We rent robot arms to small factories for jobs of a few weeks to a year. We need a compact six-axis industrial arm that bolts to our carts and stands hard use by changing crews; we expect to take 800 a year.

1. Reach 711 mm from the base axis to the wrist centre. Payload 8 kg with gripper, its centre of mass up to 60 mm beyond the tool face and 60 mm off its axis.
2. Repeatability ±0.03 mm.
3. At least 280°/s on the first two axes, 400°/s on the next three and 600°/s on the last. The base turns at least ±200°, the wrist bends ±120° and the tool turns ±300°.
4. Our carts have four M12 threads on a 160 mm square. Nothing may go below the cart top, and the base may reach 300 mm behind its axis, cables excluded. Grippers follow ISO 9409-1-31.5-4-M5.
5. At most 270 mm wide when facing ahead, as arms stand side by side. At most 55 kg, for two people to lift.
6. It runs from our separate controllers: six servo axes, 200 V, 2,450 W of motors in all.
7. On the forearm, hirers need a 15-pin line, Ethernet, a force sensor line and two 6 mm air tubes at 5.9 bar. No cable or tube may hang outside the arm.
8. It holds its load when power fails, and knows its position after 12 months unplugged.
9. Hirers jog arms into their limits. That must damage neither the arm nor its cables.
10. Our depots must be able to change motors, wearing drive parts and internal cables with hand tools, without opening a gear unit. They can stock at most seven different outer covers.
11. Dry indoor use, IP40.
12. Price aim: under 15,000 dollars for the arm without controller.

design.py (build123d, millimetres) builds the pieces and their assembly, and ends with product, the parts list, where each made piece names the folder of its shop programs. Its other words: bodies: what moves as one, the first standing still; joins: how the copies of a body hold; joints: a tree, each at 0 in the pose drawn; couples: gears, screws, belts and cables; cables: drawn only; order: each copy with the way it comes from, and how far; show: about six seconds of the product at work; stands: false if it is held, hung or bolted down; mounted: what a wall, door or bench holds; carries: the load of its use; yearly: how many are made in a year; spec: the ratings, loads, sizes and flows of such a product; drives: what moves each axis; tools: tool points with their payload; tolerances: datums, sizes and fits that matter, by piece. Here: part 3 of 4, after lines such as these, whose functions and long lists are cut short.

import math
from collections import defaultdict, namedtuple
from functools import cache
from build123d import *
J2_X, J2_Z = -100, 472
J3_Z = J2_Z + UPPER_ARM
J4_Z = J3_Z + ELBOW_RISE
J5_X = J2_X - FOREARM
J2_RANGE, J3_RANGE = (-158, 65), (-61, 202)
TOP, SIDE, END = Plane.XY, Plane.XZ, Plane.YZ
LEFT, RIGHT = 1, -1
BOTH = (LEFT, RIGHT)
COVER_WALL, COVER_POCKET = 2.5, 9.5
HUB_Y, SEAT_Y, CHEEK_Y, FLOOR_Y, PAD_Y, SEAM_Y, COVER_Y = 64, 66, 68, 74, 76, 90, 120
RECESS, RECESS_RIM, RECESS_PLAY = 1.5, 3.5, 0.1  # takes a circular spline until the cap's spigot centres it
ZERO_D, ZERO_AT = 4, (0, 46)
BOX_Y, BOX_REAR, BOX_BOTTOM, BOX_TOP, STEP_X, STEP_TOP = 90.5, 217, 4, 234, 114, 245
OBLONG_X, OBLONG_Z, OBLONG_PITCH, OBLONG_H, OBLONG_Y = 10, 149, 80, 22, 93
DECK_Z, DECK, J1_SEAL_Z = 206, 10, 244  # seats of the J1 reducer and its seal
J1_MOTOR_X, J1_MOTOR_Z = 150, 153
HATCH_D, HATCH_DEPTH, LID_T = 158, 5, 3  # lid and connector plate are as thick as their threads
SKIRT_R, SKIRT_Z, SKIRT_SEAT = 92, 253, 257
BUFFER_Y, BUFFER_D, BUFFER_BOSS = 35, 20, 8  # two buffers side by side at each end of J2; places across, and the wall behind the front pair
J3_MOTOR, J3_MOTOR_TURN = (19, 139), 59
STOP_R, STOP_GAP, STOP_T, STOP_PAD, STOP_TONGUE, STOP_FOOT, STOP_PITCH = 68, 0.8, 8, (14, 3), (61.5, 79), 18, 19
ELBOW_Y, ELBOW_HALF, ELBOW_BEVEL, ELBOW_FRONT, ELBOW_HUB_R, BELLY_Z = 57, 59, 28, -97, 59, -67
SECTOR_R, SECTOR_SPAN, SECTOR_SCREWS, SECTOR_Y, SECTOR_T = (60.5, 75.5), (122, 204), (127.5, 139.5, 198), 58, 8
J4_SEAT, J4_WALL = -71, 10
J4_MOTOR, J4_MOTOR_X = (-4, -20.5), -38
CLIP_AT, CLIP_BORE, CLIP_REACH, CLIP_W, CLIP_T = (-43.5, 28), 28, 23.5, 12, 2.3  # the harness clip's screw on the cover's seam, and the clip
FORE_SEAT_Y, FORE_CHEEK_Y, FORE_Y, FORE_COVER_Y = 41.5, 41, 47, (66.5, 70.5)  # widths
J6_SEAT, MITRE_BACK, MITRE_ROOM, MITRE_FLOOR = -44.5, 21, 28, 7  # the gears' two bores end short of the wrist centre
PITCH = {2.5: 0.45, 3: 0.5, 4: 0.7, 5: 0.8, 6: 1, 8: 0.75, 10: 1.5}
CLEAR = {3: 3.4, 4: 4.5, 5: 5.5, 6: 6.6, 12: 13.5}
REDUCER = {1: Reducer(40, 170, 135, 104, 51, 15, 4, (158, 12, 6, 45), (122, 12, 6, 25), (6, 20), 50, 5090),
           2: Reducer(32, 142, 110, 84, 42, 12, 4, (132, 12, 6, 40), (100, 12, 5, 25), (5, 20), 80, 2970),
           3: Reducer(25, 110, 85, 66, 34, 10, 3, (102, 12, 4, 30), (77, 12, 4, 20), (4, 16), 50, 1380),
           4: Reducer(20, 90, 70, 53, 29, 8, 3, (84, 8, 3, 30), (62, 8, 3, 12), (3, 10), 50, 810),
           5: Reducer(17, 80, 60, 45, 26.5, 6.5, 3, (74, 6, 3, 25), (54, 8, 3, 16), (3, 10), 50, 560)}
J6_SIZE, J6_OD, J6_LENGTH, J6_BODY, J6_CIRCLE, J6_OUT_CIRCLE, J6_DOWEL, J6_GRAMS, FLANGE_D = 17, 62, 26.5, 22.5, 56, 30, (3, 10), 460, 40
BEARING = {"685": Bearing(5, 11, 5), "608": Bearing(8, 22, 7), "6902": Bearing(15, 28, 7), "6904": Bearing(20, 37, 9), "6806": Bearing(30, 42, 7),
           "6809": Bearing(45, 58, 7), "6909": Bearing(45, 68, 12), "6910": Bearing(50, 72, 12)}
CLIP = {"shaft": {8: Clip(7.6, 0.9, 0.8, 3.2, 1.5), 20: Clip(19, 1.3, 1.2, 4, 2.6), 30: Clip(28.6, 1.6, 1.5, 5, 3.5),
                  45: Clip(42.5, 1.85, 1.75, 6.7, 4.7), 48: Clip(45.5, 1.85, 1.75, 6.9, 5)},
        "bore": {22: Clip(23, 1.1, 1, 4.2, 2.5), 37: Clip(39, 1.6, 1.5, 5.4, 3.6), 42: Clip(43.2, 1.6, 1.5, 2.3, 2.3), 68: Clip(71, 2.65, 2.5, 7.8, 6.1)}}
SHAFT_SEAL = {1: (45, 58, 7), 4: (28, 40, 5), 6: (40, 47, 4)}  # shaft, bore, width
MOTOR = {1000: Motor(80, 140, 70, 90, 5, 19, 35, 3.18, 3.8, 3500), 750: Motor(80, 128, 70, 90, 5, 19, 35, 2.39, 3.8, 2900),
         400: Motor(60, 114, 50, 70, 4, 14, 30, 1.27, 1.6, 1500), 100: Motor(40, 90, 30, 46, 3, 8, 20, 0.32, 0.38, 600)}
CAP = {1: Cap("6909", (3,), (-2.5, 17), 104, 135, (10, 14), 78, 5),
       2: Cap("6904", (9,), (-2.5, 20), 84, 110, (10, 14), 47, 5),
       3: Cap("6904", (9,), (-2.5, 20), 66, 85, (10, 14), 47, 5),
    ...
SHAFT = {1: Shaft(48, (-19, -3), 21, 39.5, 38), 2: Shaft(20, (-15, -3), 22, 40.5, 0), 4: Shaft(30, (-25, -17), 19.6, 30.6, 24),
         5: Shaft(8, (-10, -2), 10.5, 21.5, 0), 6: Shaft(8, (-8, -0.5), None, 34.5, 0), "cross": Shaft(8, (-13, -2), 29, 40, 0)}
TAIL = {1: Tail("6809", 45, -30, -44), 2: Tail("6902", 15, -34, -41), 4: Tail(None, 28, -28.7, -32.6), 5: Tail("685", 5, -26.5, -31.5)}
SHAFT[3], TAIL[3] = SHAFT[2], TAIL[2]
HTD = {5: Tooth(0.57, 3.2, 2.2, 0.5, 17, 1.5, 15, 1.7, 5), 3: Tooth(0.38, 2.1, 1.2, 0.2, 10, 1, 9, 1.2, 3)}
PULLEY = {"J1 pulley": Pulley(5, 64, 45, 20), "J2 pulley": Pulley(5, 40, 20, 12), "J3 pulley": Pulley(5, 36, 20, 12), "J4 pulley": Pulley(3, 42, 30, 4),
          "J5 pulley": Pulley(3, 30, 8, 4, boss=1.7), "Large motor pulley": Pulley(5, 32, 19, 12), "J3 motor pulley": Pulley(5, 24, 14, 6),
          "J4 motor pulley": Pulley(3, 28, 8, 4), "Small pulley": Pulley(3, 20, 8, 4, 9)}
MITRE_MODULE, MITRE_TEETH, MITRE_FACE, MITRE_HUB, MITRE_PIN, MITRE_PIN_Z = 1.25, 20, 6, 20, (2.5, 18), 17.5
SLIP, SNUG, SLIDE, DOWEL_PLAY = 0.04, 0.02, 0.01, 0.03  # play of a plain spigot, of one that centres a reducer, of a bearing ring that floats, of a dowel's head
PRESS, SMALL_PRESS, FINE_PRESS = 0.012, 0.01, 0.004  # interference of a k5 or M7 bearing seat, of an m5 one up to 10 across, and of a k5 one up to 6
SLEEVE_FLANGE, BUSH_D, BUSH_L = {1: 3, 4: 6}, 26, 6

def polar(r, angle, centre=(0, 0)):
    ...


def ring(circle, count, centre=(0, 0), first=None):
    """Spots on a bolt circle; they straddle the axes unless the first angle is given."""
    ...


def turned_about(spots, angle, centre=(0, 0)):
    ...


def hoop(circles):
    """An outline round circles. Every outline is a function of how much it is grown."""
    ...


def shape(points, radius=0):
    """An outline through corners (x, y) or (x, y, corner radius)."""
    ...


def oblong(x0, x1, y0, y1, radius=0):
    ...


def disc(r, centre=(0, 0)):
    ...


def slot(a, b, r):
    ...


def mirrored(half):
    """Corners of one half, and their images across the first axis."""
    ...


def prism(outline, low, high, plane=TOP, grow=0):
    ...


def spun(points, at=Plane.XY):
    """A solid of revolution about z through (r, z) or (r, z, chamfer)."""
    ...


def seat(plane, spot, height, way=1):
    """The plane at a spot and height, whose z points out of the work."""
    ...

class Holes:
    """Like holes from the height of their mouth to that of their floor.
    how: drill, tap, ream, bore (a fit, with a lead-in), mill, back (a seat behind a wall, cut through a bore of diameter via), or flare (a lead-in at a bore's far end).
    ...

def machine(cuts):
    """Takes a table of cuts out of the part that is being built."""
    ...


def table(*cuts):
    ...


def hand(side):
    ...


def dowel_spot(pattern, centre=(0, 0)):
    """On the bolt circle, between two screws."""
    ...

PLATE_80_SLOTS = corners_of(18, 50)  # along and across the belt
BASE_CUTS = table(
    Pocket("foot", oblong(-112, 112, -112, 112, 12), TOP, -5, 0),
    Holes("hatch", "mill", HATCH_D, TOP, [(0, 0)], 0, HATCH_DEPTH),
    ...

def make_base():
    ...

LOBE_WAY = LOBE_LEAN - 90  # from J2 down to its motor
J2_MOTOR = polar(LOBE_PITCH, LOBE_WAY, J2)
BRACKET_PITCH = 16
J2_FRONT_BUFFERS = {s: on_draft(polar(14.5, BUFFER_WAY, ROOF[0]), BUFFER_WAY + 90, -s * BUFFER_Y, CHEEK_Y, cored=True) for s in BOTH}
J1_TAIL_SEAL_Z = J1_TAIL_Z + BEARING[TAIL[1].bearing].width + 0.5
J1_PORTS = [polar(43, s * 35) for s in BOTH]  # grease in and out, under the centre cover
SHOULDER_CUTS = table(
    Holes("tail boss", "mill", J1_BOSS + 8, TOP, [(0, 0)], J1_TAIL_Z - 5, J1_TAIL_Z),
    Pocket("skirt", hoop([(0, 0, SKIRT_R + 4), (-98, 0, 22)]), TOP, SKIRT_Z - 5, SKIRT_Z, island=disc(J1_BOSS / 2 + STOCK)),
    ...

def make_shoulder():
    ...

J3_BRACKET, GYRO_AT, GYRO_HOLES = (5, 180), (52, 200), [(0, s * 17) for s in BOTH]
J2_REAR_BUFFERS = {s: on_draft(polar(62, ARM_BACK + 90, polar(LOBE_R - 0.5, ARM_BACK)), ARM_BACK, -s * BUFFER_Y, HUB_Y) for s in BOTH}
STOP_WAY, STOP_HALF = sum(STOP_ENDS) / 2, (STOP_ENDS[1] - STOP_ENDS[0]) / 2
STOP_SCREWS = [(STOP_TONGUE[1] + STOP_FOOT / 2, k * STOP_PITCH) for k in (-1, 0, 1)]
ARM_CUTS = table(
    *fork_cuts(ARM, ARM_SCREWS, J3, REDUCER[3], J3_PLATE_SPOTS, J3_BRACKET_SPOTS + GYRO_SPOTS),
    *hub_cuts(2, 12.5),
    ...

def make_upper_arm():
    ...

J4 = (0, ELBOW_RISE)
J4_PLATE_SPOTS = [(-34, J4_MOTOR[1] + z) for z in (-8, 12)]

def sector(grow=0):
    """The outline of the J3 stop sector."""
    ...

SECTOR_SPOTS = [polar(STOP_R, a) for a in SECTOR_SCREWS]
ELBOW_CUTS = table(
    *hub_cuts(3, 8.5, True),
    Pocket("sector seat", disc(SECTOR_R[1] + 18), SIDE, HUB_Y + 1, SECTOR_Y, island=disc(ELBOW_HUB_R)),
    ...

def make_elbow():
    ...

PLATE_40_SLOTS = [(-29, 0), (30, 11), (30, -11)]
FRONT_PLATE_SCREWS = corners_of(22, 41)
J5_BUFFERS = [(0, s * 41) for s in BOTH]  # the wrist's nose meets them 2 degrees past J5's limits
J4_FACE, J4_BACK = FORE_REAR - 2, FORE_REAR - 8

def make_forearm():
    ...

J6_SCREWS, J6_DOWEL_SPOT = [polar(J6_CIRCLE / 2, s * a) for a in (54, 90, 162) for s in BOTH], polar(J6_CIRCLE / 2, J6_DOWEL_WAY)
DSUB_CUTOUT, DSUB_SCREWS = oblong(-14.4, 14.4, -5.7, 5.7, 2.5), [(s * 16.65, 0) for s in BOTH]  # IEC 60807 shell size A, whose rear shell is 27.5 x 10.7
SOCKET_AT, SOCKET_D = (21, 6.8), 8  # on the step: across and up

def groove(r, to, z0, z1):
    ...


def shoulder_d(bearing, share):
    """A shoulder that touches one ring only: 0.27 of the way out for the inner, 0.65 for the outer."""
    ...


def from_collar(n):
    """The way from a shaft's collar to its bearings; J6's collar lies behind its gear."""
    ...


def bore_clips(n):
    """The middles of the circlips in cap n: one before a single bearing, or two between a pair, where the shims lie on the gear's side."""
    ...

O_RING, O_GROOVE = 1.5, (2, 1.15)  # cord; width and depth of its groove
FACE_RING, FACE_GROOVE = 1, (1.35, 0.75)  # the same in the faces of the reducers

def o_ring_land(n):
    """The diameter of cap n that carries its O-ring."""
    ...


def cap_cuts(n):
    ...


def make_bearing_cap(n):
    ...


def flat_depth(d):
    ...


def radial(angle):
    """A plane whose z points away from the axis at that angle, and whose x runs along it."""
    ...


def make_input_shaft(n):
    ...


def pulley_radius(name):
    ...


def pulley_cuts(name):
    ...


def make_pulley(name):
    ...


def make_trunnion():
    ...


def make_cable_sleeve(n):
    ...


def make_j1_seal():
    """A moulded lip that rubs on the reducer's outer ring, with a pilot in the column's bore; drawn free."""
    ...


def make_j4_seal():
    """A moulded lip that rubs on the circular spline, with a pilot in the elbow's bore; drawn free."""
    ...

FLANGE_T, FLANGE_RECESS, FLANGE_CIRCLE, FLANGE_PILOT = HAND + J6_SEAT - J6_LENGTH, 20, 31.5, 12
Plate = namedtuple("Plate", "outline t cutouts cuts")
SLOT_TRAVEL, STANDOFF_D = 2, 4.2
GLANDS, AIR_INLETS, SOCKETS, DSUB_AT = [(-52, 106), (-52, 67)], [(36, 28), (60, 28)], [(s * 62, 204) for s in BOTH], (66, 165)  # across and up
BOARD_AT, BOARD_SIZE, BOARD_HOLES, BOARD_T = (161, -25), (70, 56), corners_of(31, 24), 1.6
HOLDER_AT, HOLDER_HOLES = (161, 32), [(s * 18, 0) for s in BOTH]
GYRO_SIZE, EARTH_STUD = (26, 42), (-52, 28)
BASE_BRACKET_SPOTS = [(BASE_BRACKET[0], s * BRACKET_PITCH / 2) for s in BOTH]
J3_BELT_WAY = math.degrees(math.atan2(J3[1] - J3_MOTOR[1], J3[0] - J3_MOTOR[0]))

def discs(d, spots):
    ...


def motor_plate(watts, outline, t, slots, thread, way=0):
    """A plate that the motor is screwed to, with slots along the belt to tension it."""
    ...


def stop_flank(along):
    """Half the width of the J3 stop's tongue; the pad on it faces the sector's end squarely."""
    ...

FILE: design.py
STOP = shape(mirrored([(STOP_TONGUE[0], stop_flank(STOP_TONGUE[0]), 0.5), (STOP_TONGUE[1], stop_flank(STOP_TONGUE[1]), 1.5), (STOP_TONGUE[1], STOP_PITCH + 8), (STOP_TONGUE[1] + STOP_FOOT, STOP_PITCH + 8)]), 4)
J4_PLATE_SLOTS = [(z - J4_MOTOR[1], y - J4_MOTOR[0]) for y, z in J4_PLATE_SPOTS]
PLATES = {
    "Large motor plate": motor_plate(750, shape(mirrored([(42, 38), (29, 58.5), (-29, 58.5), (-42, 38)]), 4), 6, PLATE_80_SLOTS, 5),
    "J3 motor plate": motor_plate(400, hoop([(*polar(35 if k % 2 else 40, 45 * k), 7 if k % 2 else 8) for k in range(8)]), 4, ring(80, 4, first=0), 5, J3_MOTOR_TURN - J3_BELT_WAY),
    "J4 motor plate": motor_plate(100, shape([(-21, -36, 10), (21, -36), (21, 21), (-21, 21)], 3), 3, J4_PLATE_SLOTS, 4),
    "Wrist motor plate": motor_plate(100, oblong(-37, 38, -20.2, 20.2, 3), 3, PLATE_40_SLOTS, 4),
    "Base lid": Plate(oblong(STEP_X + 3.5, BOX_REAR - 6, -83, 83, 5), LID_T, [*discs(CLEAR[4], BASE_CUTS["lid screws"].spots), *discs(STANDOFF_D, turned_about(BOARD_HOLES, 0, BOARD_AT))],
                      table(Holes("holder screws", "tap", 3, TOP, turned_about(HOLDER_HOLES, 0, HOLDER_AT), LID_T, 0, True))),
    "Bottom plate": Plate(disc(HATCH_D / 2 - 0.5), 2, discs(CLEAR[4], BASE_CUTS["hatch screws"].spots + BASE_BRACKET_SPOTS), {}),
    "Connector plate": Plate(oblong(-86, 86, 8, BOX_TOP - 5, 5), LID_T,
                             [*discs(CLEAR[4], [*BASE_CUTS["rear screws"].spots, EARTH_STUD]), *discs(25.3, GLANDS), *discs(12.3, AIR_INLETS + SOCKETS), lambda: Pos(*DSUB_AT) * Rot(0, 0, 90) * DSUB_CUTOUT()],
                             table(Holes("D-sub screws", "tap", 3, TOP, turned_about(DSUB_SCREWS, 90, DSUB_AT), LID_T, 0, True))),
    "Oblong plate": Plate(slot(*((s * OBLONG_PITCH / 2, 0) for s in BOTH), OBLONG_H / 2), 2, discs(CLEAR[6], [(s * OBLONG_PITCH / 2, 0) for s in BOTH]), {}),
    "Forearm front plate": Plate(oblong(1 - FORE_CHEEK_Y, FORE_CHEEK_Y - 1, -46.5, 46.5, 3), 2, [*discs(CLEAR[3], FRONT_PLATE_SCREWS), *discs(CLEAR[5], J5_BUFFERS), *discs(STANDOFF_D, GYRO_HOLES)], {}),
    "J3 stop sector": Plate(sector, SECTOR_T, [], table(Holes("screws", "drill", CLEAR[5], TOP, SECTOR_SPOTS, SECTOR_T, 0, True, sink=11.3))),
    "J3 stop block": Plate(STOP, STOP_T, [], table(Holes("screws", "tap", 6, TOP, STOP_SCREWS, STOP_T, 0, True))),
    "J3 stop pad": Plate(oblong(-STOP_PAD[0] / 2, STOP_PAD[0] / 2, -STOP_T / 2, STOP_T / 2, 1), STOP_PAD[1], [], {})}


@cache
def make_plate(name):
    plate = PLATES[name]
    with BuildPart() as piece:
        with BuildSketch():
            add(Face(plate.outline()))
            for cutout in plate.cutouts:
                add(Face(cutout()), mode=Mode.SUBTRACT)
        extrude(amount=plate.t, dir=(0, 0, 1))
        machine(plate.cuts)
    return piece.part


BRACKET_W, BRACKET_HEEL, BRACKET_TOE, BRACKET_TONGUE, BRACKET_NECK = 36, 6, 11, (12, 22), (11, 17)
Bracket = namedtuple("Bracket", "rise t")
CHEEK_BRACKET, TALL_BRACKET = Bracket(8, 1.2), Bracket(48.5, 2.5)  # each bears a pull of 50 N on the harness


@cache
def make_cable_bracket(rise, t):
    """A foot with two screws, a riser, and a tongue that the harness is tied to."""
    toe, (width, length) = BRACKET_TOE, BRACKET_TONGUE
    section = shape([(-BRACKET_HEEL, 0), (toe + t, 0, 2 * t), (toe + t, rise, t), (toe + length, rise), (toe + length, rise + t), (toe, rise + t, 2 * t), (toe, t, t), (-BRACKET_HEEL, t)])
    with BuildPart() as bracket:
        add(prism(section, -BRACKET_W / 2, BRACKET_W / 2, SIDE))
        add([prism(oblong(toe + BRACKET_NECK[0], toe + BRACKET_NECK[1], s * width / 2, s * BRACKET_W), rise - 1, rise + 3) for s in BOTH], mode=Mode.SUBTRACT)
        add([prism(disc(CLEAR[4] / 2, (0, s * BRACKET_PITCH / 2)), -1, 3) for s in BOTH], mode=Mode.SUBTRACT)
    return bracket.part


def bare_board(size, holes):
    with BuildPart() as board:
        with BuildSketch():
            RectangleRounded(*size, 2)
            with Locations(*holes):
                Circle(1.6, mode=Mode.SUBTRACT)
        extrude(amount=BOARD_T)
    return board.part


@cache
def make_gyro_board():
    return bare_board(GYRO_SIZE, GYRO_HOLES)


@cache
def make_interface_board():
    return bare_board(BOARD_SIZE, BOARD_HOLES)


# ================================================================ bought units, to their catalogue sizes
def tube(bore, od, z0, z1, edge=0, bore_edge=0):
    return spun([(bore / 2, z0, bore_edge), (od / 2, z0, edge), (od / 2, z1, edge), (bore / 2, z1, bore_edge)])


def pegs(d, spots, z0, z1):
    return [prism(disc(d / 2, spot), z0, z1) for spot in spots]


def hexagon(flats, z0, z1):
    return prism(shape(ring(flats / math.cos(math.pi / 6), 6, first=0)), z0, z1)


def unit(*solids, less=()):
    with BuildPart() as piece:
        add(list(solids))
        if less:
            add(list(less), mode=Mode.SUBTRACT)
    return piece.part


def flex_d(size):
    return round(size * 2.54, 1)


def face_rings(n):
    """Bore and height of the O-rings in a reducer's two faces, and the way that each looks."""
    if n == 6:
        return [(CAP[6].spigot + 2, 0, 1)]
    return [(REDUCER[n].pilot + 2, 0, 1), (REDUCER[n].spline_d + 4, -REDUCER[n].length, -1)]


def face_grooves(n):
    return [tube(bore - 0.4, bore - 0.4 + 2 * FACE_GROOVE[0], z, z - way * FACE_GROOVE[1]) for bore, z, way in face_rings(n)]


@cache
def make_reducer_part(n, part):
    """A hat-type strain wave unit below the face of its circular spline, z = 0."""
    gear = REDUCER[n]
    flex, back, front, pilot = flex_d(gear.size) / 2, gear.hat - gear.length, -gear.spline_l - 1, -2 if n == 4 else CAP[n].ends[0] - 0.3
    race, middle, roller, deep = gear.spline_d / 2 - gear.size / 8, (front + back) / 2, gear.size / 8 - 0.6, gear.dowel[1] / 2 + 0.5
    ring_holes = [*pegs(CLEAR[gear.outer[2]], ring(*gear.outer[:2]), -gear.length, 0), *pegs(gear.dowel[0], [dowel_spot(gear.outer)], -gear.length, deep - gear.length)]
    if part == "circular spline":
        return unit(spun([(gear.pilot / 2, 0), (gear.spline_d / 2, 0, 0.3), (gear.spline_d / 2, -gear.spline_l), (flex + 0.1, -gear.spline_l), (flex + 0.1, pilot), (gear.pilot / 2, pilot)]),
                    less=[*pegs(gear.inner[2], ring(*gear.inner[:2]), -gear.spline_l, 0), *pegs(gear.dowel[0], [dowel_spot(gear.inner)], -deep, 0), face_grooves(n)[0]])
    if part == "flexspline":
        return unit(spun([(flex - 0.6, -3), (flex, -3), (flex, 0.6 - gear.length), (race, 0.6 - gear.length), (race + 0.5, back), (gear.od / 2, back),
                          (gear.od / 2, -gear.length, 0.3), (flex - 0.6, -gear.length)]), less=[*ring_holes, face_grooves(n)[1]])
    vee = lambda r: [(r, middle + roller), (r + roller, middle), (r, middle - roller)]
    if part == "bearing inner":
        return spun([(flex + 0.8, -gear.spline_l), (race, -gear.spline_l), *vee(race), (race, back + 0.5), (flex + 0.8, back + 0.5)])
    return unit(spun([(race + 0.05, front), *vee(race + 0.05), (race + 0.05, back), (gear.od / 2, back), (gear.od / 2, front, 0.3)]), less=ring_holes)


def flatted_bore(d, z0, z1, flat_to):
    return tube(0, d, z0 - 1, z1 + 1) - prism(oblong(d / 2 - flat_depth(d), d, -d, d), z0 - 2, flat_to)


@cache
def make_wave_generator(n):
    """J6's has a hub that butts on the bearing's inner ring."""
    (z0, z1), bore = SHAFT[n].seat, SHAFT[n].seat_d
    od = flex_d(REDUCER[n].size if n < 6 else J6_SIZE) - 1.3
    recess = [tube(bore + 16, od * 0.75, z0, z0 + (z1 - z0) / 2)] if od * 0.75 > bore + 20 else []
    return unit(tube(0, od, z0, min(z1, -2), 0.4), tube(0, bore + 4, z0, z1),
                less=[flatted_bore(bore, z0, z1, z1 - 1), spun([(0, z1), (bore / 2 + 0.3, z1), (0, z1 - bore / 2 - 0.3)]) & tube(0, od, z1 - 0.9, z1), *recess])


@cache
def make_j6_reducer_part(part):
    """The cup-type unit, below the face of its circular spline; grease comes in through the middle of its output."""
    flex, pilot, sunk, race = flex_d(J6_SIZE) / 2, CAP[6].spigot / 2, CAP[6].ends[0] - 0.3, 23
    vee = lambda r: [(r, -16), (r + 1.5, -17.5), (r, -19)]
    if part == "housing":
        return unit(spun([(flex + 0.1, sunk), (pilot, sunk), (pilot, 0), (J6_OD / 2, 0, 0.3), (J6_OD / 2, -J6_BODY, 0.3), (race + 0.05, -J6_BODY), *vee(race + 0.05)[::-1], (race + 0.05, -9), (flex + 0.1, -9)]),
                    less=[*pegs(CLEAR[3], J6_SCREWS, -J6_BODY, 0), *pegs(J6_DOWEL[0], [J6_DOWEL_SPOT], -4, 0), *face_grooves(6)])
    return unit(spun([(1.7, -13), (flex - 0.6, -13), (flex - 0.6, -2), (flex, -2), (flex, -13.5), (race, -13.5), *vee(race), (race, 0.5 - J6_BODY), (FLANGE_D / 2, 0.5 - J6_BODY), (FLANGE_D / 2, -J6_LENGTH, 0.3),
                      (FLANGE_PILOT / 2, -J6_LENGTH, 0.3), (FLANGE_PILOT / 2, 2.5 - J6_LENGTH), (1.7, 2.5 - J6_LENGTH)]), less=pegs(3, ring(J6_OUT_CIRCLE, 12), -J6_LENGTH, 6.5 - J6_LENGTH))


def motor_lengths(watts):
    """Thickness of the flange, and where stator, brake and encoder end behind it."""
    motor = MOTOR[watts]
    return {80: 10, 60: 8, 40: 5}[motor.flange], round(0.54 * motor.length), round(0.77 * motor.length), motor.length


def motor_plug(watts, which):
    """The mouth of the power plug (which = 1) or of the encoder plug (-1)."""
    return Vector(MOTOR[watts].flange / 2 - 1, which * MOTOR[watts].flange / 6, -motor_lengths(watts)[2] - MOTOR[watts].flange / 8 - 0.5)


@cache
def make_motor_part(watts, part):
    """A servo motor behind its flange face, z = 0."""
    motor, (flange_t, stator, brake, end) = MOTOR[watts], motor_lengths(watts)
    half, core, stub = motor.flange / 2, motor.flange * 0.52, round(motor.shaft * 0.65)
    case = shape(ring((motor.flange - 1) / math.cos(math.pi / 8), 8), 3)
    disc_z, code_z = (-stator - 4, -stator - 7), (-brake - 5, -brake - 6.5)
    if part == "stator":
        return unit(prism(oblong(-half, half, -half, half, half / 5), -flange_t, 0), prism(case, -stator, -flange_t), tube(0, motor.pilot, 0, 2.5),
                    less=[tube(0, motor.shaft + 0.1, -stator, 3), tube(0, core + 0.6, 4 - stator, -flange_t - 3), *pegs(CLEAR[motor.thread], ring(motor.circle, 4), -flange_t, 0)])
    if part == "brake":
        return unit(prism(case, -brake, -stator), less=[tube(0, stub + 1, -brake, -stator), tube(0, motor.flange * 0.7 + 1, disc_z[1] - 0.1, disc_z[0] + 0.1)])
    if part == "encoder":
        w, plugs = half * 0.62, [motor_plug(watts, which) for which in BOTH]
        return unit(prism(oblong(-w, w, -w, w, w / 2), -end, -brake), *(prism(oblong(0, p.X, p.Y - half / 4, p.Y + half / 4, 1), p.Z - half / 4, p.Z + half / 4) for p in plugs),
                    less=[tube(0, stub + 1, code_z[1], -brake), tube(0, w * 1.6, code_z[1] - 1, code_z[0] + 1)])
    flats = [prism(oblong(4, motor.shaft_l + 1, -20, 20), motor.shaft / 2 - flat_depth(motor.shaft), 20, radial(a)) for a in (0, 90)]
    return unit(spun([(0, motor.shaft_l), (motor.shaft / 2, motor.shaft_l, 0.5), *groove(motor.shaft / 2, core / 2, -flange_t - 3.1, 4.1 - stator), (motor.shaft / 2, -stator + 0.5), (stub / 2, -stator + 0.5),
                      *groove(stub / 2, motor.flange * 0.35, *disc_z), (stub / 2, code_z[0]), (half * 0.44, code_z[0]), (half * 0.44, code_z[1]), (0, code_z[1])]), less=flats)


@cache
def make_bearing_ring(name, which):
    """Balls and seals are drawn with the outer ring: the seals lie 0.3 under its faces, and the balls run in the inner ring's groove."""
    bearing = BEARING[name]
    inner, outer, width, deep = shoulder_d(bearing, 0.32) / 2, shoulder_d(bearing, 0.75) / 2, bearing.width, (bearing.od - bearing.bore) / 16
    track = lambda r, gap: [(r, width / 2 - (r - inner + deep - gap)), (inner - deep + gap, width / 2), (r, width / 2 + (r - inner + deep - gap))]
    if which == "inner":
        return spun([(bearing.bore / 2, 0, 0.3), (inner, 0), *track(inner, 0), (inner, width), (bearing.bore / 2, width, 0.3)])
    return spun([(outer, 0), (bearing.od / 2, 0, 0.3), (bearing.od / 2, width, 0.3), (outer, width), (outer, width - 0.3), (inner + 0.2, width - 0.3),
                 *track(inner + 0.2, 0.03)[::-1], (inner + 0.2, 0.3), (outer, 0.3)])

@cache
def make_circlip(where, d):
    """As it sits in its groove, about z = 0: a tapering band with two lugs."""
    clip, way = CLIP[where][d], 1 if where == "shaft" else -1
    r, gap, taper = clip.groove / 2, d / (16 if where == "shaft" else 9), clip.back / 4 * (clip.lug > clip.back)
    with BuildPart() as circlip:
        with BuildSketch():
            if taper:
                Circle(max(r, r + way * clip.lug))
                Circle(min(r, r + way * clip.lug), mode=Mode.SUBTRACT)
                Rectangle(2 * d, 2 * (gap + 0.9 * clip.lug), align=(Align.MAX, Align.CENTER), mode=Mode.INTERSECT)
            seated, free = Face(disc(r)()), Face(disc(r + way * (clip.back - taper), (way * taper, 0))())
            add(free - seated if where == "shaft" else seated - free)
            Rectangle(2 * d, 2 * gap, align=(Align.MAX, Align.CENTER), mode=Mode.SUBTRACT)
            if taper:
                eye, across = r + way * 0.55 * clip.lug, gap + 0.45 * clip.lug
                with Locations(*((-math.sqrt(eye ** 2 - across ** 2), s * across) for s in BOTH)):
                    Circle(0.19 * clip.lug, mode=Mode.SUBTRACT)
        extrude(amount=clip.t / 2, both=True)
    return circlip.part


@cache
def make_shim(t):
    return tube(16, BEARING["608"].od, -t / 2, t / 2)


@cache
def make_o_ring(bore, cord):
    """Drawn free; a cap's groove stretches it by up to 3%."""
    with BuildPart() as o_ring:
        Torus((bore + cord) / 2, cord / 2)
    return o_ring.part


@cache
def make_dowel(d, length):
    """A diamond pin: its upper half bears only along y, so it clocks a reducer and leaves the centring to the pilot."""
    shank, head, diamond = (d + PRESS) / 2, (d - DOWEL_PLAY) / 2, shape([(0.4 * d, 0), (0, 0.6 * d), (-0.4 * d, 0), (0, -0.6 * d)])
    return unit(spun([(0, 0), (shank, 0, d / 10), (shank, length / 2), (head, length / 2), (head, length, d / 10), (0, length)]),
                less=[prism(disc(d), length / 2, length) - prism(diamond, 0, length)])


@cache
def make_spring_pin():
    d, length = MITRE_PIN
    return unit(tube(d - 1, d, -length / 2, length / 2, 0.3), less=[prism(oblong(0, d, -0.15, 0.15), -length, length)])


@cache
def make_belt(small, large, centres):
    """An HTD belt from the motor's pulley at the origin to the driven one on +x; its teeth are drawn on the free runs."""
    pitch, r0, r1 = PULLEY[small].pitch, pulley_radius(small), pulley_radius(large)
    tooth, path = HTD[pitch], hoop([(0, 0, r0), (centres, 0, r1)])
    lean, free = math.degrees(math.asin((r1 - r0) / centres)), math.sqrt(2 * r1 * tooth.depth) + pitch / 2
    spots = turned_about([(free + k * pitch, r0 - tooth.depth + tooth.groove / 2 + 0.2) for k in range(int((centres - 2 * free) / pitch) + 1)], lean)
    with BuildPart() as belt:
        with BuildSketch():
            add(Face(path(tooth.back)))
            add(Face(path()), mode=Mode.SUBTRACT)
            with Locations(*spots, *((x, -y) for x, y in spots)):
                Circle(tooth.groove / 2 - 0.1)
        extrude(amount=tooth.belt / 2, both=True)
    return belt.part


@cache
def make_mitre_gear():
    """A straight mitre gear with its apex at the origin and its back at z = MITRE_BACK."""
    m, r, lean = MITRE_MODULE, MITRE_MODULE * MITRE_TEETH / 2, math.sqrt(0.5)
    cone, pressure = r / lean, math.radians(20)
    small = 1 - MITRE_FACE / cone
    on_back = lambda h: (r + h * lean, r - h * lean)
    involute = lambda a: math.tan(a) - a

    def gap_point(h, side):
        angle = math.acos(min(cone * math.cos(pressure) / (cone + h), 1))
        half = (math.pi * m / 4 + 0.05) / cone + involute(angle) - involute(pressure)
        radius, z = on_back(h)
        return Vector(*polar(radius, side * math.degrees(half) / lean), z)
    heights = [k * m for k in (-1.25, -0.7, 0, 0.6, 1.3)]
    gap = [gap_point(h, 1) for h in heights] + [gap_point(h, -1) for h in heights[::-1]]
    cutter = Solid.make_loft([Wire.make_polygon([p * (z / p.Z) for p in gap]) for z in (6, 14.2)], True)
    tip, root = on_back(m), on_back(-2 * m)
    blank = spun([(4, root[1] * small), (root[0] * small, root[1] * small), (tip[0] * small, tip[1] * small), tip, root, (MITRE_HUB / 2, root[1]), (MITRE_HUB / 2, MITRE_BACK, 0.4), (4, MITRE_BACK, 0.3)])
    return unit(blank, less=[*(cutter.rotate(Axis.Z, 360 * (k + 0.25) / MITRE_TEETH) for k in range(MITRE_TEETH)), prism(disc(MITRE_PIN[0] / 2, (MITRE_PIN_Z, 0)), -12, 12, radial(0))])


@cache
def make_shaft_seal(n):
    """Drawn free, with its open side on z = 0."""
    shaft, bore, width = SHAFT_SEAL[n]
    lip, case, wall = shaft / 2, bore / 2 + 0.1, 0.15 * (bore - shaft)
    return spun([(lip - 0.4, 0.35 * width), (lip + 0.3, 0.1 * width), (lip + wall, 0.1 * width), (lip + wall, 0.7 * width), (case - wall, 0.7 * width), (case - wall, 0), (case, 0), (case, width, 0.3),
                 (lip + 0.2, width), (lip + 0.2, 0.6 * width)])


# ---------------------------------------------------------------- fittings: z = 0 is the face of the panel
SCREW_HEAD = {"ISO4762": {3: (5.5, 3, 2.5), 4: (7, 4, 3), 5: (8.5, 5, 4), 6: (10, 6, 5)}, "ISO7380": {3: (5.7, 1.65, 2), 4: (7.6, 2.2, 2.5), 6: (10.5, 3.3, 4)},
              "ISO10642": {3: (6.7, 1.86, 2), 5: (11.2, 3.1, 3)}, "ISO4026": {3: (3, 0, 1.5), 4: (4, 0, 2), 5: (5, 0, 2.5), 6: (6, 0, 3)}}


@cache
def make_screw(standard, d, length):
    head, high, key = SCREW_HEAD[standard][d]
    top = {"ISO4762": [(d / 2, 0), (head / 2, 0), (head / 2, high, d / 10), (0, high)],
           "ISO7380": [(d / 2, 0), (head / 2, 0), (head / 2, high * 0.15), (head * 0.45, high * 0.4), (head * 0.36, high * 0.75), (head * 0.22, high), (0, high)],
           "ISO10642": [(d / 2, -high), (head / 2, 0), (0, 0)], "ISO4026": [(d / 2, 0), (0, 0)]}[standard]
    return unit(spun([(0, -length), (d / 2, -length, d / 9), *top]), less=[hexagon(key, top[-1][1] - d * 0.48, top[-1][1] + 1)])


@cache
def make_washer(d):
    return tube(d + 0.3, {4: 9, 5: 10}[d], 0, d / 5)


@cache
def make_nut(d):
    flats, high = {4: (7, 3.2), 12: (15, 3), 25: (32, 5)}[d]
    return unit(hexagon(flats, 0, high), less=[tube(0, d, 0, high)])


@cache
def make_standoff():
    return tube(3, STANDOFF_D, 0, 8)


GLAND_DEPTH = 24


@cache
def make_gland():
    """Its insert is shut on the trunk cable from the controller."""
    return unit(hexagon(33, 0, 5), hexagon(32, 19, 35), spun([(0, -10), (12.5, -10), (12.5, 4), (14, 5), (14, 17), (17.5, 17), (17.5, 19), (15.9, 19), (15.9, 36), (15, 40), (12, 43), (0, 43)]),
                less=[tube(0, 19, -11, GLAND_DEPTH), tube(0, 17, 39, 44)])


@cache
def make_bulkhead(bore):
    """An M12 panel fitting: an air union with its bore, or a socket."""
    return unit(hexagon(15, 0, 4), spun([(0, -14), (6, -14), (6, 4), (7, 5), (7, 14), (5.5, 14), (5.5, 18, 0.6), (0, 18)]), less=[tube(0, bore or 8, -15 if bore else 11, 19)])


@cache
def make_d_sub():
    shell = shape([(-12.6, 4), (-11.3, -4), (11.3, -4), (12.6, 4)], 2)
    return unit(prism(oblong(-19.6, 19.6, -6.2, 6.2, 1.5), 0, 1), prism(shell, 1, 6), prism(oblong(-13.75, 13.75, -5.35, 5.35, 2.5), -10, 0),
                less=[*pegs(3.2, DSUB_SCREWS, -1, 2), *pegs(1.1, [(2.77 * (k - 3.5 + row / 2), 1.4 - 2.8 * row) for row in (0, 1) for k in range(8 - row)], 2, 7)])


@cache
def make_jack_post():
    return unit(tube(0, 3, -6, 0), hexagon(5, 0, 5), less=[tube(0, 2.8, 1, 6)])


AIR_NOSE = Plane((0, 0, 8.5), (0, 1, 0), (-1, 0, 0.2))


@cache
def make_air_elbow():
    return unit(tube(0, 5, -4, 0), hexagon(8, 0, 3), spun([(0, 3), (4.2, 3), (4.2, 12.5, 2), (0, 12.5)]), spun([(0, -3), (5, -3, 2), (5, 12), (3.8, 12), (3.8, 13), (5, 13), (5, 15, 0.5), (0, 15)], AIR_NOSE),
                less=[tube(0, 2.6, -5, 9), prism(disc(1.5), 0, 6, AIR_NOSE), prism(disc(3), 5, 16, AIR_NOSE)])


AIR_UNION_L = 12


@cache
def make_air_union():
    return unit(tube(0, 5, -4, 0), hexagon(8, 0, 3), tube(0, 9.6, 3, AIR_UNION_L, 0.6), less=[tube(0, 2.6, -5, 16), tube(0, 6.1, 5, 16)])


@cache
def make_arm_socket():
    """Snaps into the step of a forearm cover."""
    return unit(prism(oblong(-10, 17, -4.8, 5, 1.5), 0, 4.5), spun([(0, -14), (3.6, -14), (4.5, -COVER_WALL - 0.1), (SOCKET_D / 2, -COVER_WALL - 0.1), (SOCKET_D / 2, 0), (0, 0)]), less=[tube(0, 6, 1, 5)])


@cache
def make_lamp():
    return spun([(0, -14), (4, -14), (4, 0), (8, 0), (8, 3.5, 1), (5.5, 3.5), (5.5, 7), (4.6, 9.2), (2.6, 10.6), (0, 11)])


@cache
def make_buffer(high):
    return spun([(0, -6), (2.5, -6), (2.5, 0), (BUFFER_D / 2, 0), (BUFFER_D / 2, high, 0.6), (0, high)])


@cache
def make_j5_buffer():
    """Its cone lies along the wrist's nose where they meet."""
    return spun([(0, -10), (2.5, -10), (2.5, 0), (BUFFER_D / 2, 0), (BUFFER_D / 2, 16), (3, 20), (0, 20)])


@cache
def make_blanking_plug():
    return spun([(0, -4), (ZERO_D / 2 + 0.1, -4, 0.4), (ZERO_D / 2 + 0.1, 0), (3, 0), (3, 1, 0.4), (0, 1)])


CELL_D, CELL_L, CELL_Y, CELL_Z = 14.3, 50.3, 10.5, 9


@cache
def make_cell():
    return spun([(0, 0), (CELL_D / 2, 0, 0.4), (CELL_D / 2, CELL_L - 1.2, 0.4), (2.55, CELL_L - 1.2), (2.55, CELL_L), (0, CELL_L)])


@cache
def make_cell_holder():
    return unit(prism(oblong(-29, 29, -19.5, 19.5, 2), 0, CELL_Z + 3),
                less=[*(prism(disc(CELL_D / 2, (s * CELL_Y, CELL_Z)), -CELL_L / 2, CELL_L / 2, END) for s in BOTH), *pegs(CLEAR[3], HOLDER_HOLES, -1, 3), *pegs(6, HOLDER_HOLES, 3, 20)])


LUG_END = (0, -14, 2)


@cache
def make_ring_terminal():
    return unit(prism(hoop([(0, 0, 4), (0, -9, 1.5)]), 0, 0.8), prism(disc(2.1, (0, LUG_END[2])), 8, -LUG_END[1], SIDE), less=[tube(0, 4.3, -1, 2)])


@cache
def make_cable_bush():
    """Drawn free; the J4 sleeve squeezes it on the harness."""
    return tube(19, BUSH_D + 0.8, 0, BUSH_L, 0.5, 1)


HARNESS_R = 15


@cache
def make_cable_tie(t):
    """Round a bracket's tongue, whose top is z = 0, and the harness on it."""
    half = BRACKET_TONGUE[0] / 2
    loop = hoop([(0, HARNESS_R, HARNESS_R + 0.3), (0.2 - half, 0.2 - t, 0.3), (half - 0.2, 0.2 - t, 0.3)])
    return unit(prism(loop, -2.3, 2.3, END, 1), prism(oblong(HARNESS_R + 0.6, HARNESS_R + 4.5, HARNESS_R - 3, HARNESS_R + 3), -3, 3, END), less=[prism(loop, -4, 4, END)])


CLIP_TAB = 1.6


@cache
def make_harness_clip():
    """Its tab lies on z = 0, with the screw at the origin; the loop hangs under it, and the harness runs along y."""
    centre = (CLIP_REACH, -CLIP_BORE / 2)
    return unit(prism(disc(CLIP_BORE / 2 + CLIP_T, centre), -CLIP_W / 2, CLIP_W / 2, SIDE), prism(oblong(-5, CLIP_REACH, -CLIP_W / 2, CLIP_W / 2, 2), 0, CLIP_TAB),
                less=[prism(disc(CLIP_BORE / 2, centre), -CLIP_W, CLIP_W, SIDE), tube(0, CLEAR[4], -1, 3)])


# ================================================================ where every copy goes, in the order of assembly
PIECES, SHAPES, PLACES, BODIES = {}, {}, defaultdict(list), defaultdict(list)
JOINS, JOINTS, COUPLES, MOTORS, BENCHES = [], [], [], {}, [[]]
WHITE, WHITE_PLASTIC = "#e2e3e6 paint", "#e2e3e6 plastic"
AT_J2, AT_J3, AT_WRIST, HOME = Pos(J2_X, 0, J2_Z), Pos(J2_X, 0, J3_Z), Pos(J5_X, 0, J4_Z), Location()
OVER, NYLON = Rot(180, 0, 0), "nylon patch"


def made(name, material, finish, function, *sizes):
    PIECES[name], SHAPES[name] = {"folder": name.lower().replace(" ", "_"), "material": material, "finish": finish}, lambda: function(*sizes)
    return name


def bought(name, catalogue, function, *sizes, **facts):
    PIECES[name], SHAPES[name] = {"bought": catalogue, **facts}, lambda: function(*sizes)
    return name


def threads(male, d, pitch, spots, z0, z1):
    return [{"male": male, "d": d, "pitch": pitch, "from": [*spot, z0], "to": [*spot, z1]} for spot in spots]


def spot_of(at, local=(0, 0, 0)):
    return [round(v, 3) for v in (at * Pos(local)).position]


def way_of(at, local=(0, 0, 1)):
    return [round(v, 5) for v in (at * Pos(local)).position - at.position]


def place(piece, body, at):
    PLACES[piece].append(at)
    BODIES[body].append(f"{piece}-{len(PLACES[piece])}")
    return BODIES[body][-1]


def step(copies, way=None, travel=40, **how):
    """A step of the assembly, on the bench that is in use."""
    BENCHES[-1].append({"put": copies, **({"from": list(way), "travel": travel} if way else {}), **how})


def fit(piece, body, at, travel=40, way=None, **how):
    """Places a copy and puts it on, against its own z unless another way is given; the first on a bench has no travel."""
    copy = place(piece, body, at)
    step([copy], (way or way_of(at)) if travel else None, travel, **how)
    return copy


def bench():
    BENCHES.append([])


def from_bench(name, way=None, travel=0, **how):
    steps = BENCHES.pop()
    BENCHES[-1].append({"group": name, "steps": steps})
    step(["@" + name], way, travel, **how)


def screw(standard, d, length, lock="thread lock"):
    """Those through plastic take a nylon patch, which doesn't craze it."""
    kind = {"ISO4762": "Cap screw", "ISO7380": "Button screw", "ISO10642": "Countersunk screw", "ISO4026": "Set screw"}[standard]
    return bought(f"{kind} M{d}x{length} with {lock}", f"{standard} M{d}x{length}", make_screw, standard, d, length, finish="blackened steel")


def fasten(piece, body, seats, travel=50):
    step([place(piece, body, at) for at in seats], way_of(seats[0]), travel)


def over(frame, holes, above=0):
    """The seats of screws that go into a table's holes through something so thick."""
    return [frame * at.location for at in holes.seats(above)]


def on(frame, spots, z=0, turn=HOME):
    return [frame * Pos(*spot, z) * turn for spot in spots]


def facing(frame, plane, spot, height, way=1, turn=0):
    """A place on one of the three planes; its x lies at an angle in that plane."""
    at = seat(plane, spot, height, way)
    return frame * Plane(at.origin, plane.from_local_coords(polar(1, turn)) - plane.origin, at.z_dir).location


def hinge(name, parent, body, at, axis, limits=None):
    JOINTS.append({"name": name, "type": "hinge", "on": parent, "moves": body, "at": spot_of(at), "axis": list(axis), **({"range": limits} if limits else {})})


# ---------------------------------------------------------------- the parts that the drives share
def ball_bearing(name, outer_body, inner_body, at, way, travel=40):
    bearing = BEARING[name]
    catalogue = f"ball bearing {name} 2RS {bearing.bore}x{bearing.od}x{bearing.width}"
    rings = [place(bought(f"Bearing {name} {which} ring", catalogue, make_bearing_ring, name, which, finish="steel", material="bearing steel 100Cr6"), body, at)
             for which, body in (("outer", outer_body), ("inner", inner_body))]
    step(rings, way, travel)
    return rings


def reducer_name(n):
    if n == 6:
        return f"strain wave reducer size {J6_SIZE}, 50:1, flat cup type with crossed roller bearing"
    return f"strain wave reducer size {REDUCER[n].size}, {REDUCER[n].ratio}:1, hat type with crossed roller bearing"


def dowel(size, body, at, link, way=None, travel=30):
    """Its round shank is pressed into a link's reamed hole; at is that end, and its x runs along the radius of the joint."""
    JOINS.append([fit(bought("Dowel {}x{}".format(*size), "diamond locating pin {} x {}, hardened and ground, shank p6, head e7".format(*size), make_dowel, *size, finish="steel"), body, at, travel, way), link, "press"])


def spline_dowel(n, at, body, link, way=None):
    gear = REDUCER[n]
    dowel(gear.dowel, body, at * Pos(*dowel_spot(gear.inner), gear.dowel[1] / 2) * OVER, link, way or way_of(at))


def o_ring(bore, cord, body, at, way=None, travel=45):
    fit(bought(f"O-ring {bore:g}x{cord:g}", f"ORING {bore:g}x{cord:g}", make_o_ring, bore, cord, finish="black rubber", material="rubber NBR"), body, at, travel, way)


def face_o_rings(n, at, *bodies):
    for (bore, z, way), body in zip(face_rings(n), bodies):
        o_ring(bore, FACE_RING, body, at * Pos(0, 0, z - way * (FACE_GROOVE[1] - FACE_RING / 2)), way_of(at, (0, 0, way)), 10)


def reducer(n, at, spline_body, ring_body, link, travel=80):
    """Puts reducer n, with its O-rings, on its ring's seat and dowel in a link, and screws it down. J4's lies on its cap's flange."""
    gear = REDUCER[n]
    dowel(gear.dowel, ring_body, at * Pos(*dowel_spot(gear.outer), -gear.length - gear.dowel[1] / 2 - 2 * (n == 4)), link, travel=travel)
    facts = {"circular spline": {"threads": threads(False, gear.inner[2], PITCH[gear.inner[2]], ring(*gear.inner[:2]), 0, -gear.spline_l)}}
    parts = (("flexspline", ring_body, 0.095), ("bearing outer", ring_body, 0.46), ("bearing inner", spline_body, 0.2), ("circular spline", spline_body, 0.125))
    bench()
    step([place(bought(f"J{n} reducer {part}", reducer_name(n), make_reducer_part, n, part, finish="steel", material="alloy steel 42CrMo4", grams=round(gear.grams * share), **facts.get(part, {})), body, at)
          for part, body, share in parts])
    face_o_rings(n, at, spline_body, ring_body)
    from_bench(f"J{n} reducer with O-rings", way_of(at), travel)
    fasten(screw("ISO4762", *gear.outer[2:]), ring_body, on(at, ring(*gear.outer[:2]), -gear.spline_l - 1), travel)


def circlip(where, d, body, at, z, on_copy, way, travel=45):
    clip = CLIP[where][d]
    catalogue = f"circlip DIN {471 if where == 'shaft' else 472} {d}" if clip.lug > clip.back else f"circlip SB {d} for bores, without lugs"
    piece = bought(f"Circlip {where} {d}", catalogue, make_circlip, where, d, finish="blackened steel", material="spring steel", flexible=True)
    JOINS.append([fit(piece, body, at * Pos(0, 0, z), travel, way), on_copy, "snap"])


def wave_generator(n, at, shaft):
    """On the bench, with the shaft's other end on the press table, it is pressed on over a flat and kept by a circlip."""
    grams, inward, d = round(0.12 * (REDUCER[n].grams if n < 6 else J6_GRAMS)), way_of(at, (0, 0, -1)), SHAFT[n].seat_d
    cam = bought(f"J{n} wave generator", reducer_name(n), make_wave_generator, n, finish="steel", material="alloy steel 42CrMo4", grams=grams)
    JOINS.append([fit(cam, f"J{n} input", at, 60, inward), shaft, "press"])
    circlip("shaft", d, f"J{n} input", at, SHAFT[n].seat[0] - CLIP["shaft"][d].t / 2, shaft, inward)


def grease_plugs(body, seats, d, sunk=0.5):
    plug = bought(f"Grease plug M{d}", f"ISO4026 M{d}x{d}", make_screw, "ISO4026", d, d, finish="blackened steel")
    for at in seats:
        fasten(plug, body, [at * Pos(0, 0, -sunk)], 15)


def zero_plug(frame, cuts, body, link):
    """It is pulled for the zeroing pin."""
    plug = bought("Blanking plug", f"push-in blanking plug {ZERO_D}", make_blanking_plug, finish="black rubber", material="rubber NBR")
    JOINS.append([fit(plug, body, over(frame, cuts["cheek zero hole"])[0], 15), link, "press"])


def pulley(name, body, shaft_frame, z, rim_first=True):
    """Slides a pulley on until its near end is at z, and sets its two screws on the flats."""
    sizes = PULLEY[name]
    tooth = HTD[sizes.pitch]
    at = shaft_frame * (Pos(0, 0, z) if rim_first else Pos(0, 0, z + tooth.rim + tooth.width) * Rot(0, 0, 90) * OVER)
    copy = fit(made(name, "aluminium 6061-T6", "aluminium", make_pulley, name), body, at, 45, way_of(shaft_frame))
    for holes in pulley_cuts(name).values():
        fasten(screw("ISO4026", tooth.thread, sizes.set_screw), body, over(at, holes, sizes.bore / 2 - flat_depth(sizes.bore) + sizes.set_screw - holes.mouth), 35)
    return copy


def mitre_gear(body, at, way, shaft):
    """It butts on its shaft's collar and is pinned there; the shims in its cap set the mesh."""
    gear = bought("Mitre gear", "mitre gear module 1.25, 20 teeth, case-hardened, bore 8, with pin hole", make_mitre_gear, finish="blackened steel", material="case-hardening steel 16MnCr5", grams=25)
    copy = fit(gear, body, at, 30, way)
    pin = fit(bought("Spring pin", "spring pin ISO 8752 {} x {}".format(*MITRE_PIN), make_spring_pin, finish="blackened steel", material="spring steel"), body, at * seat(radial(0), (MITRE_PIN_Z, 0), 0).location, 30)
    JOINS.extend([[pin, copy, "press"], [pin, shaft, "press"]])


def cartridge(n, at, body):
    """Starts a bench with cap n, its shaft, bearings, circlips and O-ring; at is the reducer's face. The outer rings slide in the cap."""
    cap, bearing, side = CAP[n], BEARING[CAP[n].bearing], from_collar(n)
    spins, ahead, behind = ("J6 cross shaft" if n == "cross" else f"J{n} input"), way_of(at, (0, 0, side)), way_of(at, (0, 0, -side))
    (near, *far), clips = cap.starts[::side], bore_clips(n)[::side]
    bench()
    housing = fit(made("J5 trunnion" if n == "cross" else f"J{n} bearing cap", "aluminium 6061-T6", "aluminium", make_bearing_cap, n), body, at, 0)
    for z, way in zip(clips * len(far), (behind, ahead)):
        circlip("bore", bearing.od, body, at, z, housing, way)
    if cap.shim:  # picked for 0.1 to 0.2 backlash
        shim = bought("Shim", f"shim ring DIN 988 16 x {bearing.od} x {cap.shim}", make_shim, cap.shim, finish="steel", material="spring steel")
        fit(shim, body, at * Pos(0, 0, clips[0] - side * (CLIP["bore"][bearing.od].t + cap.shim) / 2), 30, behind)
    bench()
    name = {2: "Arm input shaft", 3: "Arm input shaft", "cross": "J6 cross shaft"}.get(n, f"J{n} input shaft")
    shaft = fit(made(name, "steel C45", "steel", make_input_shaft, 2 if n == 3 else n), spins, at, 0)
    for z in (near, *far):
        JOINS.append([ball_bearing(cap.bearing, body, spins, at * Pos(0, 0, z), ahead, 50)[1], shaft, "press"])
        if z == cap.starts[-1] and n != 6:
            circlip("shaft", bearing.bore, spins, at, z + bearing.width + CLIP["shaft"][bearing.bore].t / 2, shaft, ahead)
        if z == near:
            from_bench(f"{spins} with bearing", behind, 70)
    if not far:
        circlip("bore", bearing.od, body, at, clips[0], housing, behind, 60)
    if cap.o_ring:
        o_ring(math.floor(o_ring_land(n) - 2 * O_GROOVE[1]), O_RING, body, at * Pos(0, 0, cap.o_ring), behind, 60)
    return shaft


def input_stage(n, at, body, output_body, travel):
    """The cartridge of joint n, with its pulley, wave generator and tail bearing, goes into its bore; it gives the pulley."""
    shaft, tail = cartridge(n, at, body), TAIL[n]
    wheel = pulley(f"J{n} pulley", f"J{n} input", at, SHAFT[n].pulley)
    wave_generator(n, at, shaft)
    if tail.bearing:
        rings = ball_bearing(tail.bearing, output_body, f"J{n} input", at * Pos(0, 0, tail.shoulder - BEARING[tail.bearing].width), way_of(at, (0, 0, -1)), 30)
        JOINS.append([rings[1], shaft, "press"])
    from_bench(f"J{n} cartridge", way_of(at, (0, 0, -1 if n == 4 else 1)), travel)
    hinge(f"J{n} input", body, f"J{n} input", at, way_of(at))
    ratio, output = (REDUCER[n].ratio + 1, "circular spline") if n == 4 else (-REDUCER[n].ratio, "flexspline")
    COUPLES.append({"follows": f"J{n} input", "drive": f"J{n}", "ratio": ratio, "between": [f"J{n} wave generator-1", f"J{n} reducer {output}-1"], "unit": True})
    if n != 4:
        gear, sink = REDUCER[n], cap_cuts(n)["screws"].sink
        fasten(screw("ISO10642" if sink else "ISO4762", *gear.inner[2:]), body, on(at, ring(*gear.inner[:2]), CAP[n].faces[1] - 0.1 * bool(sink)), travel)
    return wheel


def motor_stage(n, watts, body, at, plate, plate_turn, small, rim_first, way, travel, seats, driven, driven_at, drives):
    """Motor n is built on its plate, screwed to the link through the plate's slots, and belted to the driven pulley."""
    motor, tooth, t = MOTOR[watts], HTD[PULLEY[small].pitch], PLATES[plate].t
    catalogue = f"AC servo motor {watts} W {motor.torque} N m 200 V, {motor.flange} flange, with 24 V brake {motor.brake} N m and 17-bit absolute encoder"
    looks = (("stator", body, "black paint", 0.55), ("brake", body, "steel", 0.22), ("encoder", body, "black plastic", 0.05), ("rotor", f"J{n} motor", "steel", 0.18))
    bench()
    parts = [place(bought(f"Motor {watts} W {part}", catalogue, make_motor_part, watts, part, finish=finish, grams=round(motor.grams * share)), of, at) for part, of, finish, share in looks]
    step(parts)
    fit(made(plate, "mild steel S235", "zinc steel", make_plate, plate), body, at * Rot(0, 0, plate_turn), 50)
    flange_t = motor_lengths(watts)[0]
    fasten(screw("ISO4762", motor.thread, flange_t + t), body, on(at, ring(motor.circle, 4), -flange_t, OVER), motor.length + 10)
    middle = (at.inverse() * driven_at).position
    wheel = pulley(small, f"J{n} motor", at, middle.Z - tooth.width / 2 - tooth.rim * rim_first, rim_first)
    from_bench(f"J{n} motor unit", way, travel)
    if motor.flange > 40:
        fasten(bought("Washer M5", "ISO7089 M5", make_washer, 5, finish="zinc steel"), body, seats, 100)
        fasten(screw("ISO4762", 5, 16 if t == 6 else 12), body, [s * Pos(0, 0, 1) for s in seats], 100)
    else:
        fasten(screw("ISO7380", 4, 10), body, seats, 130 if n == 4 else 40)
    large, centres = driven.rpartition("-")[0], round(math.hypot(middle.X, middle.Y), 2)
    pitch = PULLEY[small].pitch
    length = pitch * round((2 * centres + (pulley_radius(large) - pulley_radius(small)) ** 2 / centres) / pitch + (PULLEY[small].teeth + PULLEY[large].teeth) / 2)
    belt = bought(f"Belt {length}-{pitch}M", f"toothed belt HTD {length}-{pitch}M-{tooth.belt}, {pitch} mm pitch, glass cord", make_belt, small, large, centres, finish="black rubber", material="rubber CR")
    belt = fit(belt, body, at * Pos(0, 0, middle.Z) * Rot(0, 0, math.degrees(math.atan2(middle.Y, middle.X))), 0, in_place="threaded")
    hinge(f"J{n} motor", body, f"J{n} motor", at, way_of(driven_at))
    COUPLES.append({"follows": f"J{n} motor", "drive": drives, "between": [wheel, driven], "belt": belt})
    MOTORS[n] = (parts[0], parts[3], at, watts, body)


def belt_line(n, at):
    """The middle of the driven pulley's teeth."""
    tooth = HTD[5 if n in (1, 2, 3) else 3]
    return at * Pos(0, 0, SHAFT[n].pulley + tooth.rim + tooth.width / 2)


def support(frame, cuts, body):
    """The hollow trunnion in a left cheek."""
    fit(made("Trunnion", "steel C45", "blackened steel", make_trunnion), body, over(frame, cuts["trunnion bore"])[0], 60)
    fasten(screw("ISO7380", 4, 12), body, over(frame, cuts["trunnion screws"], 4))


def hub_fittings(frame, cuts, hub, hub_body, cheek_body):
    """The support bearing and the grease plugs."""
    JOINS.append([ball_bearing("6910", hub_body, cheek_body, facing(frame, SIDE, (0, 0), HUB_Y - BEARING["6910"].width), (0, -1, 0))[0], hub, "press"])
    grease_plugs(hub_body, over(frame, cuts["grease inlet"]) + over(frame, cuts["grease outlet"]), 6, 2)


def into_fork(name, way):
    """A link comes in along its left cheek and is pushed over into the recess of the right one, which carries it."""
    from_bench(name, path=[[0, -RECESS - 0.5, 0], way])


def casting(name, function, body, at, travel=0, way=None):
    return fit(made(name, "aluminium A356", WHITE, function), body, at, travel, way)


def sheet(name, body, at, travel=40, finish="zinc steel", way=None):
    return fit(made(name, "mild steel S235" if PLATES[name].t > 2 else "steel DC01", finish, make_plate, name), body, at, travel, way)


def shaft_seal(n, body, at, on_copy, way, travel=40):
    piece = bought("J6 seal" if n == 6 else f"J{n} shaft seal", "rotary shaft seal {} x {} x {}".format(*SHAFT_SEAL[n]), make_shaft_seal, n, finish="black rubber", material="rubber NBR")
    JOINS.append([fit(piece, body, at, travel, way), on_copy, "press"])


def buffers(name, high, body, frame, seats):
    """They are met 2 degrees past J2's limit, before the castings meet."""
    piece = bought(name, f"urethane buffer {BUFFER_D} x {high} with M5 stud", make_buffer, high, finish="#77756c rubber", material="rubber", grams=5, threads=threads(True, 5, 0.8, [(0, 0)], 0, -6))
    for at in seats.values():
        fit(piece, body, frame * at.location, 20)


# ---------------------------------------------------------------- base, J1 and shoulder
base = casting("Base", make_base, "base", HOME)
for side in BOTH:
    pad = BASE_CUTS[f"{hand(side)} pad screws"]
    sheet("Oblong plate", "base", facing(HOME, SIDE, (OBLONG_X, OBLONG_Z), side * OBLONG_Y, side))
    fasten(screw("ISO7380", 6, 10), "base", over(HOME, pad, 2))
    # These two hold nothing until the user puts an earth lead under one
    fasten(bought("Earth screw", "ISO4762 M5x6", make_screw, "ISO4762", 5, 6, finish="blackened steel"), "base", over(HOME, BASE_CUTS[f"{hand(side)} earth"], -0.16), 20)
J1_AT = facing(HOME, TOP, (0, 0), DECK_Z, -1)
spline_dowel(1, J1_AT, "base", base, (0, 0, 1))
JOINS.append([fit(made("J1 seal", "rubber NBR", "black rubber", make_j1_seal), "base", Pos(0, 0, J1_SEAL_Z)), base, "press"])
bench()
shoulder = casting("Shoulder", make_shoulder, "shoulder", HOME)
buffers("Front buffer", 8, "shoulder", HOME, J2_FRONT_BUFFERS)
grease_plugs("shoulder", on(HOME, J1_PORTS, SKIRT_SEAT + 8), 6)
fit(made("J1 cable sleeve", "acetal (POM)", "white plastic", make_cable_sleeve, 1), "shoulder", facing(HOME, TOP, (0, 0), SKIRT_SEAT, -1))
fasten(screw("ISO4762", 3, 10, NYLON), "shoulder", over(HOME, SHOULDER_CUTS["sleeve screws"], SLEEVE_FLANGE[1]), 120)
shaft_seal(1, "shoulder", Pos(0, 0, J1_TAIL_SEAL_Z), shoulder, (0, 0, -1), 110)
reducer(1, J1_AT, "base", "shoulder", shoulder, 130)
from_bench("shoulder with reducer", (0, 0, 1), 120)
hinge("J1", "base", "shoulder", HOME, (0, 0, 1), [-240, 240])
driven = input_stage(1, J1_AT, "base", "shoulder", 270)
motor_stage(1, 1000, "base", Pos(J1_MOTOR_X, 0, J1_MOTOR_Z) * Rot(0, 0, 180), "Large motor plate", 0, "Large motor pulley", True, (1, 0, 0), 130,
            over(HOME, BASE_CUTS["motor screws"], 6), driven, belt_line(1, J1_AT), "J1 input")

# ---------------------------------------------------------------- J2 and upper arm
J2_AT, STOP_AT = facing(AT_J2, SIDE, (0, 0), RIGHT * SEAT_Y, RIGHT), facing(AT_J3, SIDE, (0, 0), CHEEK_Y - STOP_T, 1, STOP_WAY)
bench()
arm = casting("Upper arm", make_upper_arm, "upper arm", AT_J2)
reducer(2, J2_AT, "shoulder", "upper arm", arm)
hub_fittings(AT_J2, ARM_CUTS, arm, "upper arm", "shoulder")
buffers("Rear buffer", 3, "upper arm", AT_J2, J2_REAR_BUFFERS)
bench()
stop = fit(made("J3 stop block", "alloy steel 42CrMo4", "blackened steel", make_plate, "J3 stop block"), "upper arm", STOP_AT, 0)
for side in BOTH:
    flank = Plane((*polar(STOP_R + 1, side * STOP_HALF), STOP_T / 2), (*polar(1, side * STOP_HALF), 0), (*polar(1, side * (STOP_HALF + 90)), 0)).offset(-STOP_PAD[1])
    JOINS.append([fit(made("J3 stop pad", "rubber NBR", "black rubber", make_plate, "J3 stop pad"), "upper arm", STOP_AT * flank.location, 10), stop, "glue"])
from_bench("J3 stop", (0, 0, 1), 150)
fasten(screw("ISO4762", 6, 16), "upper arm", over(AT_J2, ARM_CUTS["stop screws"]))
into_fork("upper arm with reducer", [0, 0, 170])
hinge("J2", "shoulder", "upper arm", AT_J2, (0, 1, 0), list(J2_RANGE))
spline_dowel(2, J2_AT, "shoulder", shoulder)
driven = input_stage(2, J2_AT, "shoulder", "upper arm", 90)
support(HOME, SHOULDER_CUTS, "shoulder")
zero_plug(HOME, SHOULDER_CUTS, "shoulder", shoulder)
motor_stage(2, 750, "shoulder", facing(HOME, SIDE, J2_MOTOR, RIGHT * PAD_Y, RIGHT, LOBE_WAY + 90), "Large motor plate", 90, "Large motor pulley", False, (0, 1, 0), 160,
            over(HOME, SHOULDER_CUTS["motor screws"], 6), driven, belt_line(2, J2_AT), "J2 input")

# ---------------------------------------------------------------- J3, elbow and J4
J3_AT, SECTOR_AT = facing(AT_J3, SIDE, (0, 0), RIGHT * SEAT_Y, RIGHT), facing(AT_J3, SIDE, (0, 0), SECTOR_Y)
J4_AT, J4_SPLINE_AT = facing(AT_J3, END, J4, J4_SEAT - CAP[4].faces[1]), facing(AT_WRIST, END, (0, 0), J4_FACE, -1)
bench()
elbow = casting("Elbow housing", make_elbow, "elbow", AT_J3)
reducer(3, J3_AT, "upper arm", "elbow", elbow)
hub_fittings(AT_J3, ELBOW_CUTS, elbow, "elbow", "upper arm")
driven = input_stage(4, J4_AT, "elbow", None, 80)
reducer(4, J4_SPLINE_AT, "forearm", "elbow", elbow)
JOINS.append([fit(made("J4 seal", "rubber NBR", "black rubber", make_j4_seal), "elbow", facing(AT_J3, END, J4, ELBOW_FRONT, -1)), elbow, "press"])
motor_stage(4, 100, "elbow", facing(AT_J3, END, J4_MOTOR, J4_MOTOR_X, -1, 90), "J4 motor plate", 0, "J4 motor pulley", True, (1, 0, 0), 150,
            over(AT_J3, ELBOW_CUTS["motor screws"], 3), driven, belt_line(4, J4_AT), "J4 input")
fit(bought("Motor power lamp", "LED panel lamp 24 V 20 mA, M8 x 0.75", make_lamp, finish="#e8541c plastic", material="PC", grams=8, threads=threads(True, 8, PITCH[8], [(0, 0)], 0, -14)), "elbow", over(AT_J3, ELBOW_CUTS["lamp hole"])[0])
into_fork("elbow with reducers", [0, 0, 150])
hinge("J3", "upper arm", "elbow", AT_J3, (0, 1, 0), list(J3_RANGE))

spline_dowel(3, J3_AT, "upper arm", arm)
driven = input_stage(3, J3_AT, "upper arm", "elbow", 90)
support(AT_J2, ARM_CUTS, "upper arm")
zero_plug(AT_J2, ARM_CUTS, "upper arm", arm)
fit(made("J3 stop sector", "mild steel S235", "zinc steel", make_plate, "J3 stop sector"), "elbow", SECTOR_AT, 0, path=[[-30, 0, 0], [0, -50, 0]])
fasten(screw("ISO10642", 5, 16), "elbow", on(SECTOR_AT, SECTOR_SPOTS, SECTOR_T))
motor_stage(3, 400, "upper arm", facing(AT_J2, SIDE, J3_MOTOR, RIGHT * PAD_Y, RIGHT, J3_MOTOR_TURN + 270), "J3 motor plate", -90, "J3 motor pulley", False, (0, 1, 0), 150,
            over(AT_J2, ARM_CUTS["motor screws"], 4), driven, belt_line(3, J3_AT), "J3 input")

# ---------------------------------------------------------------- forearm
sleeve_at = facing(AT_WRIST, END, (0, 0), J4_BACK, -1)
bench()
forearm = casting("Forearm", make_forearm, "forearm", AT_WRIST)
spline_dowel(4, J4_SPLINE_AT, "forearm", forearm, (1, 0, 0))
shaft_seal(4, "forearm", J4_SPLINE_AT, forearm, (1, 0, 0))
from_bench("forearm with seal", (-1, 0, 0), 40)
hinge("J4", "elbow", "forearm", AT_WRIST, (-1, 0, 0), [-200, 200])
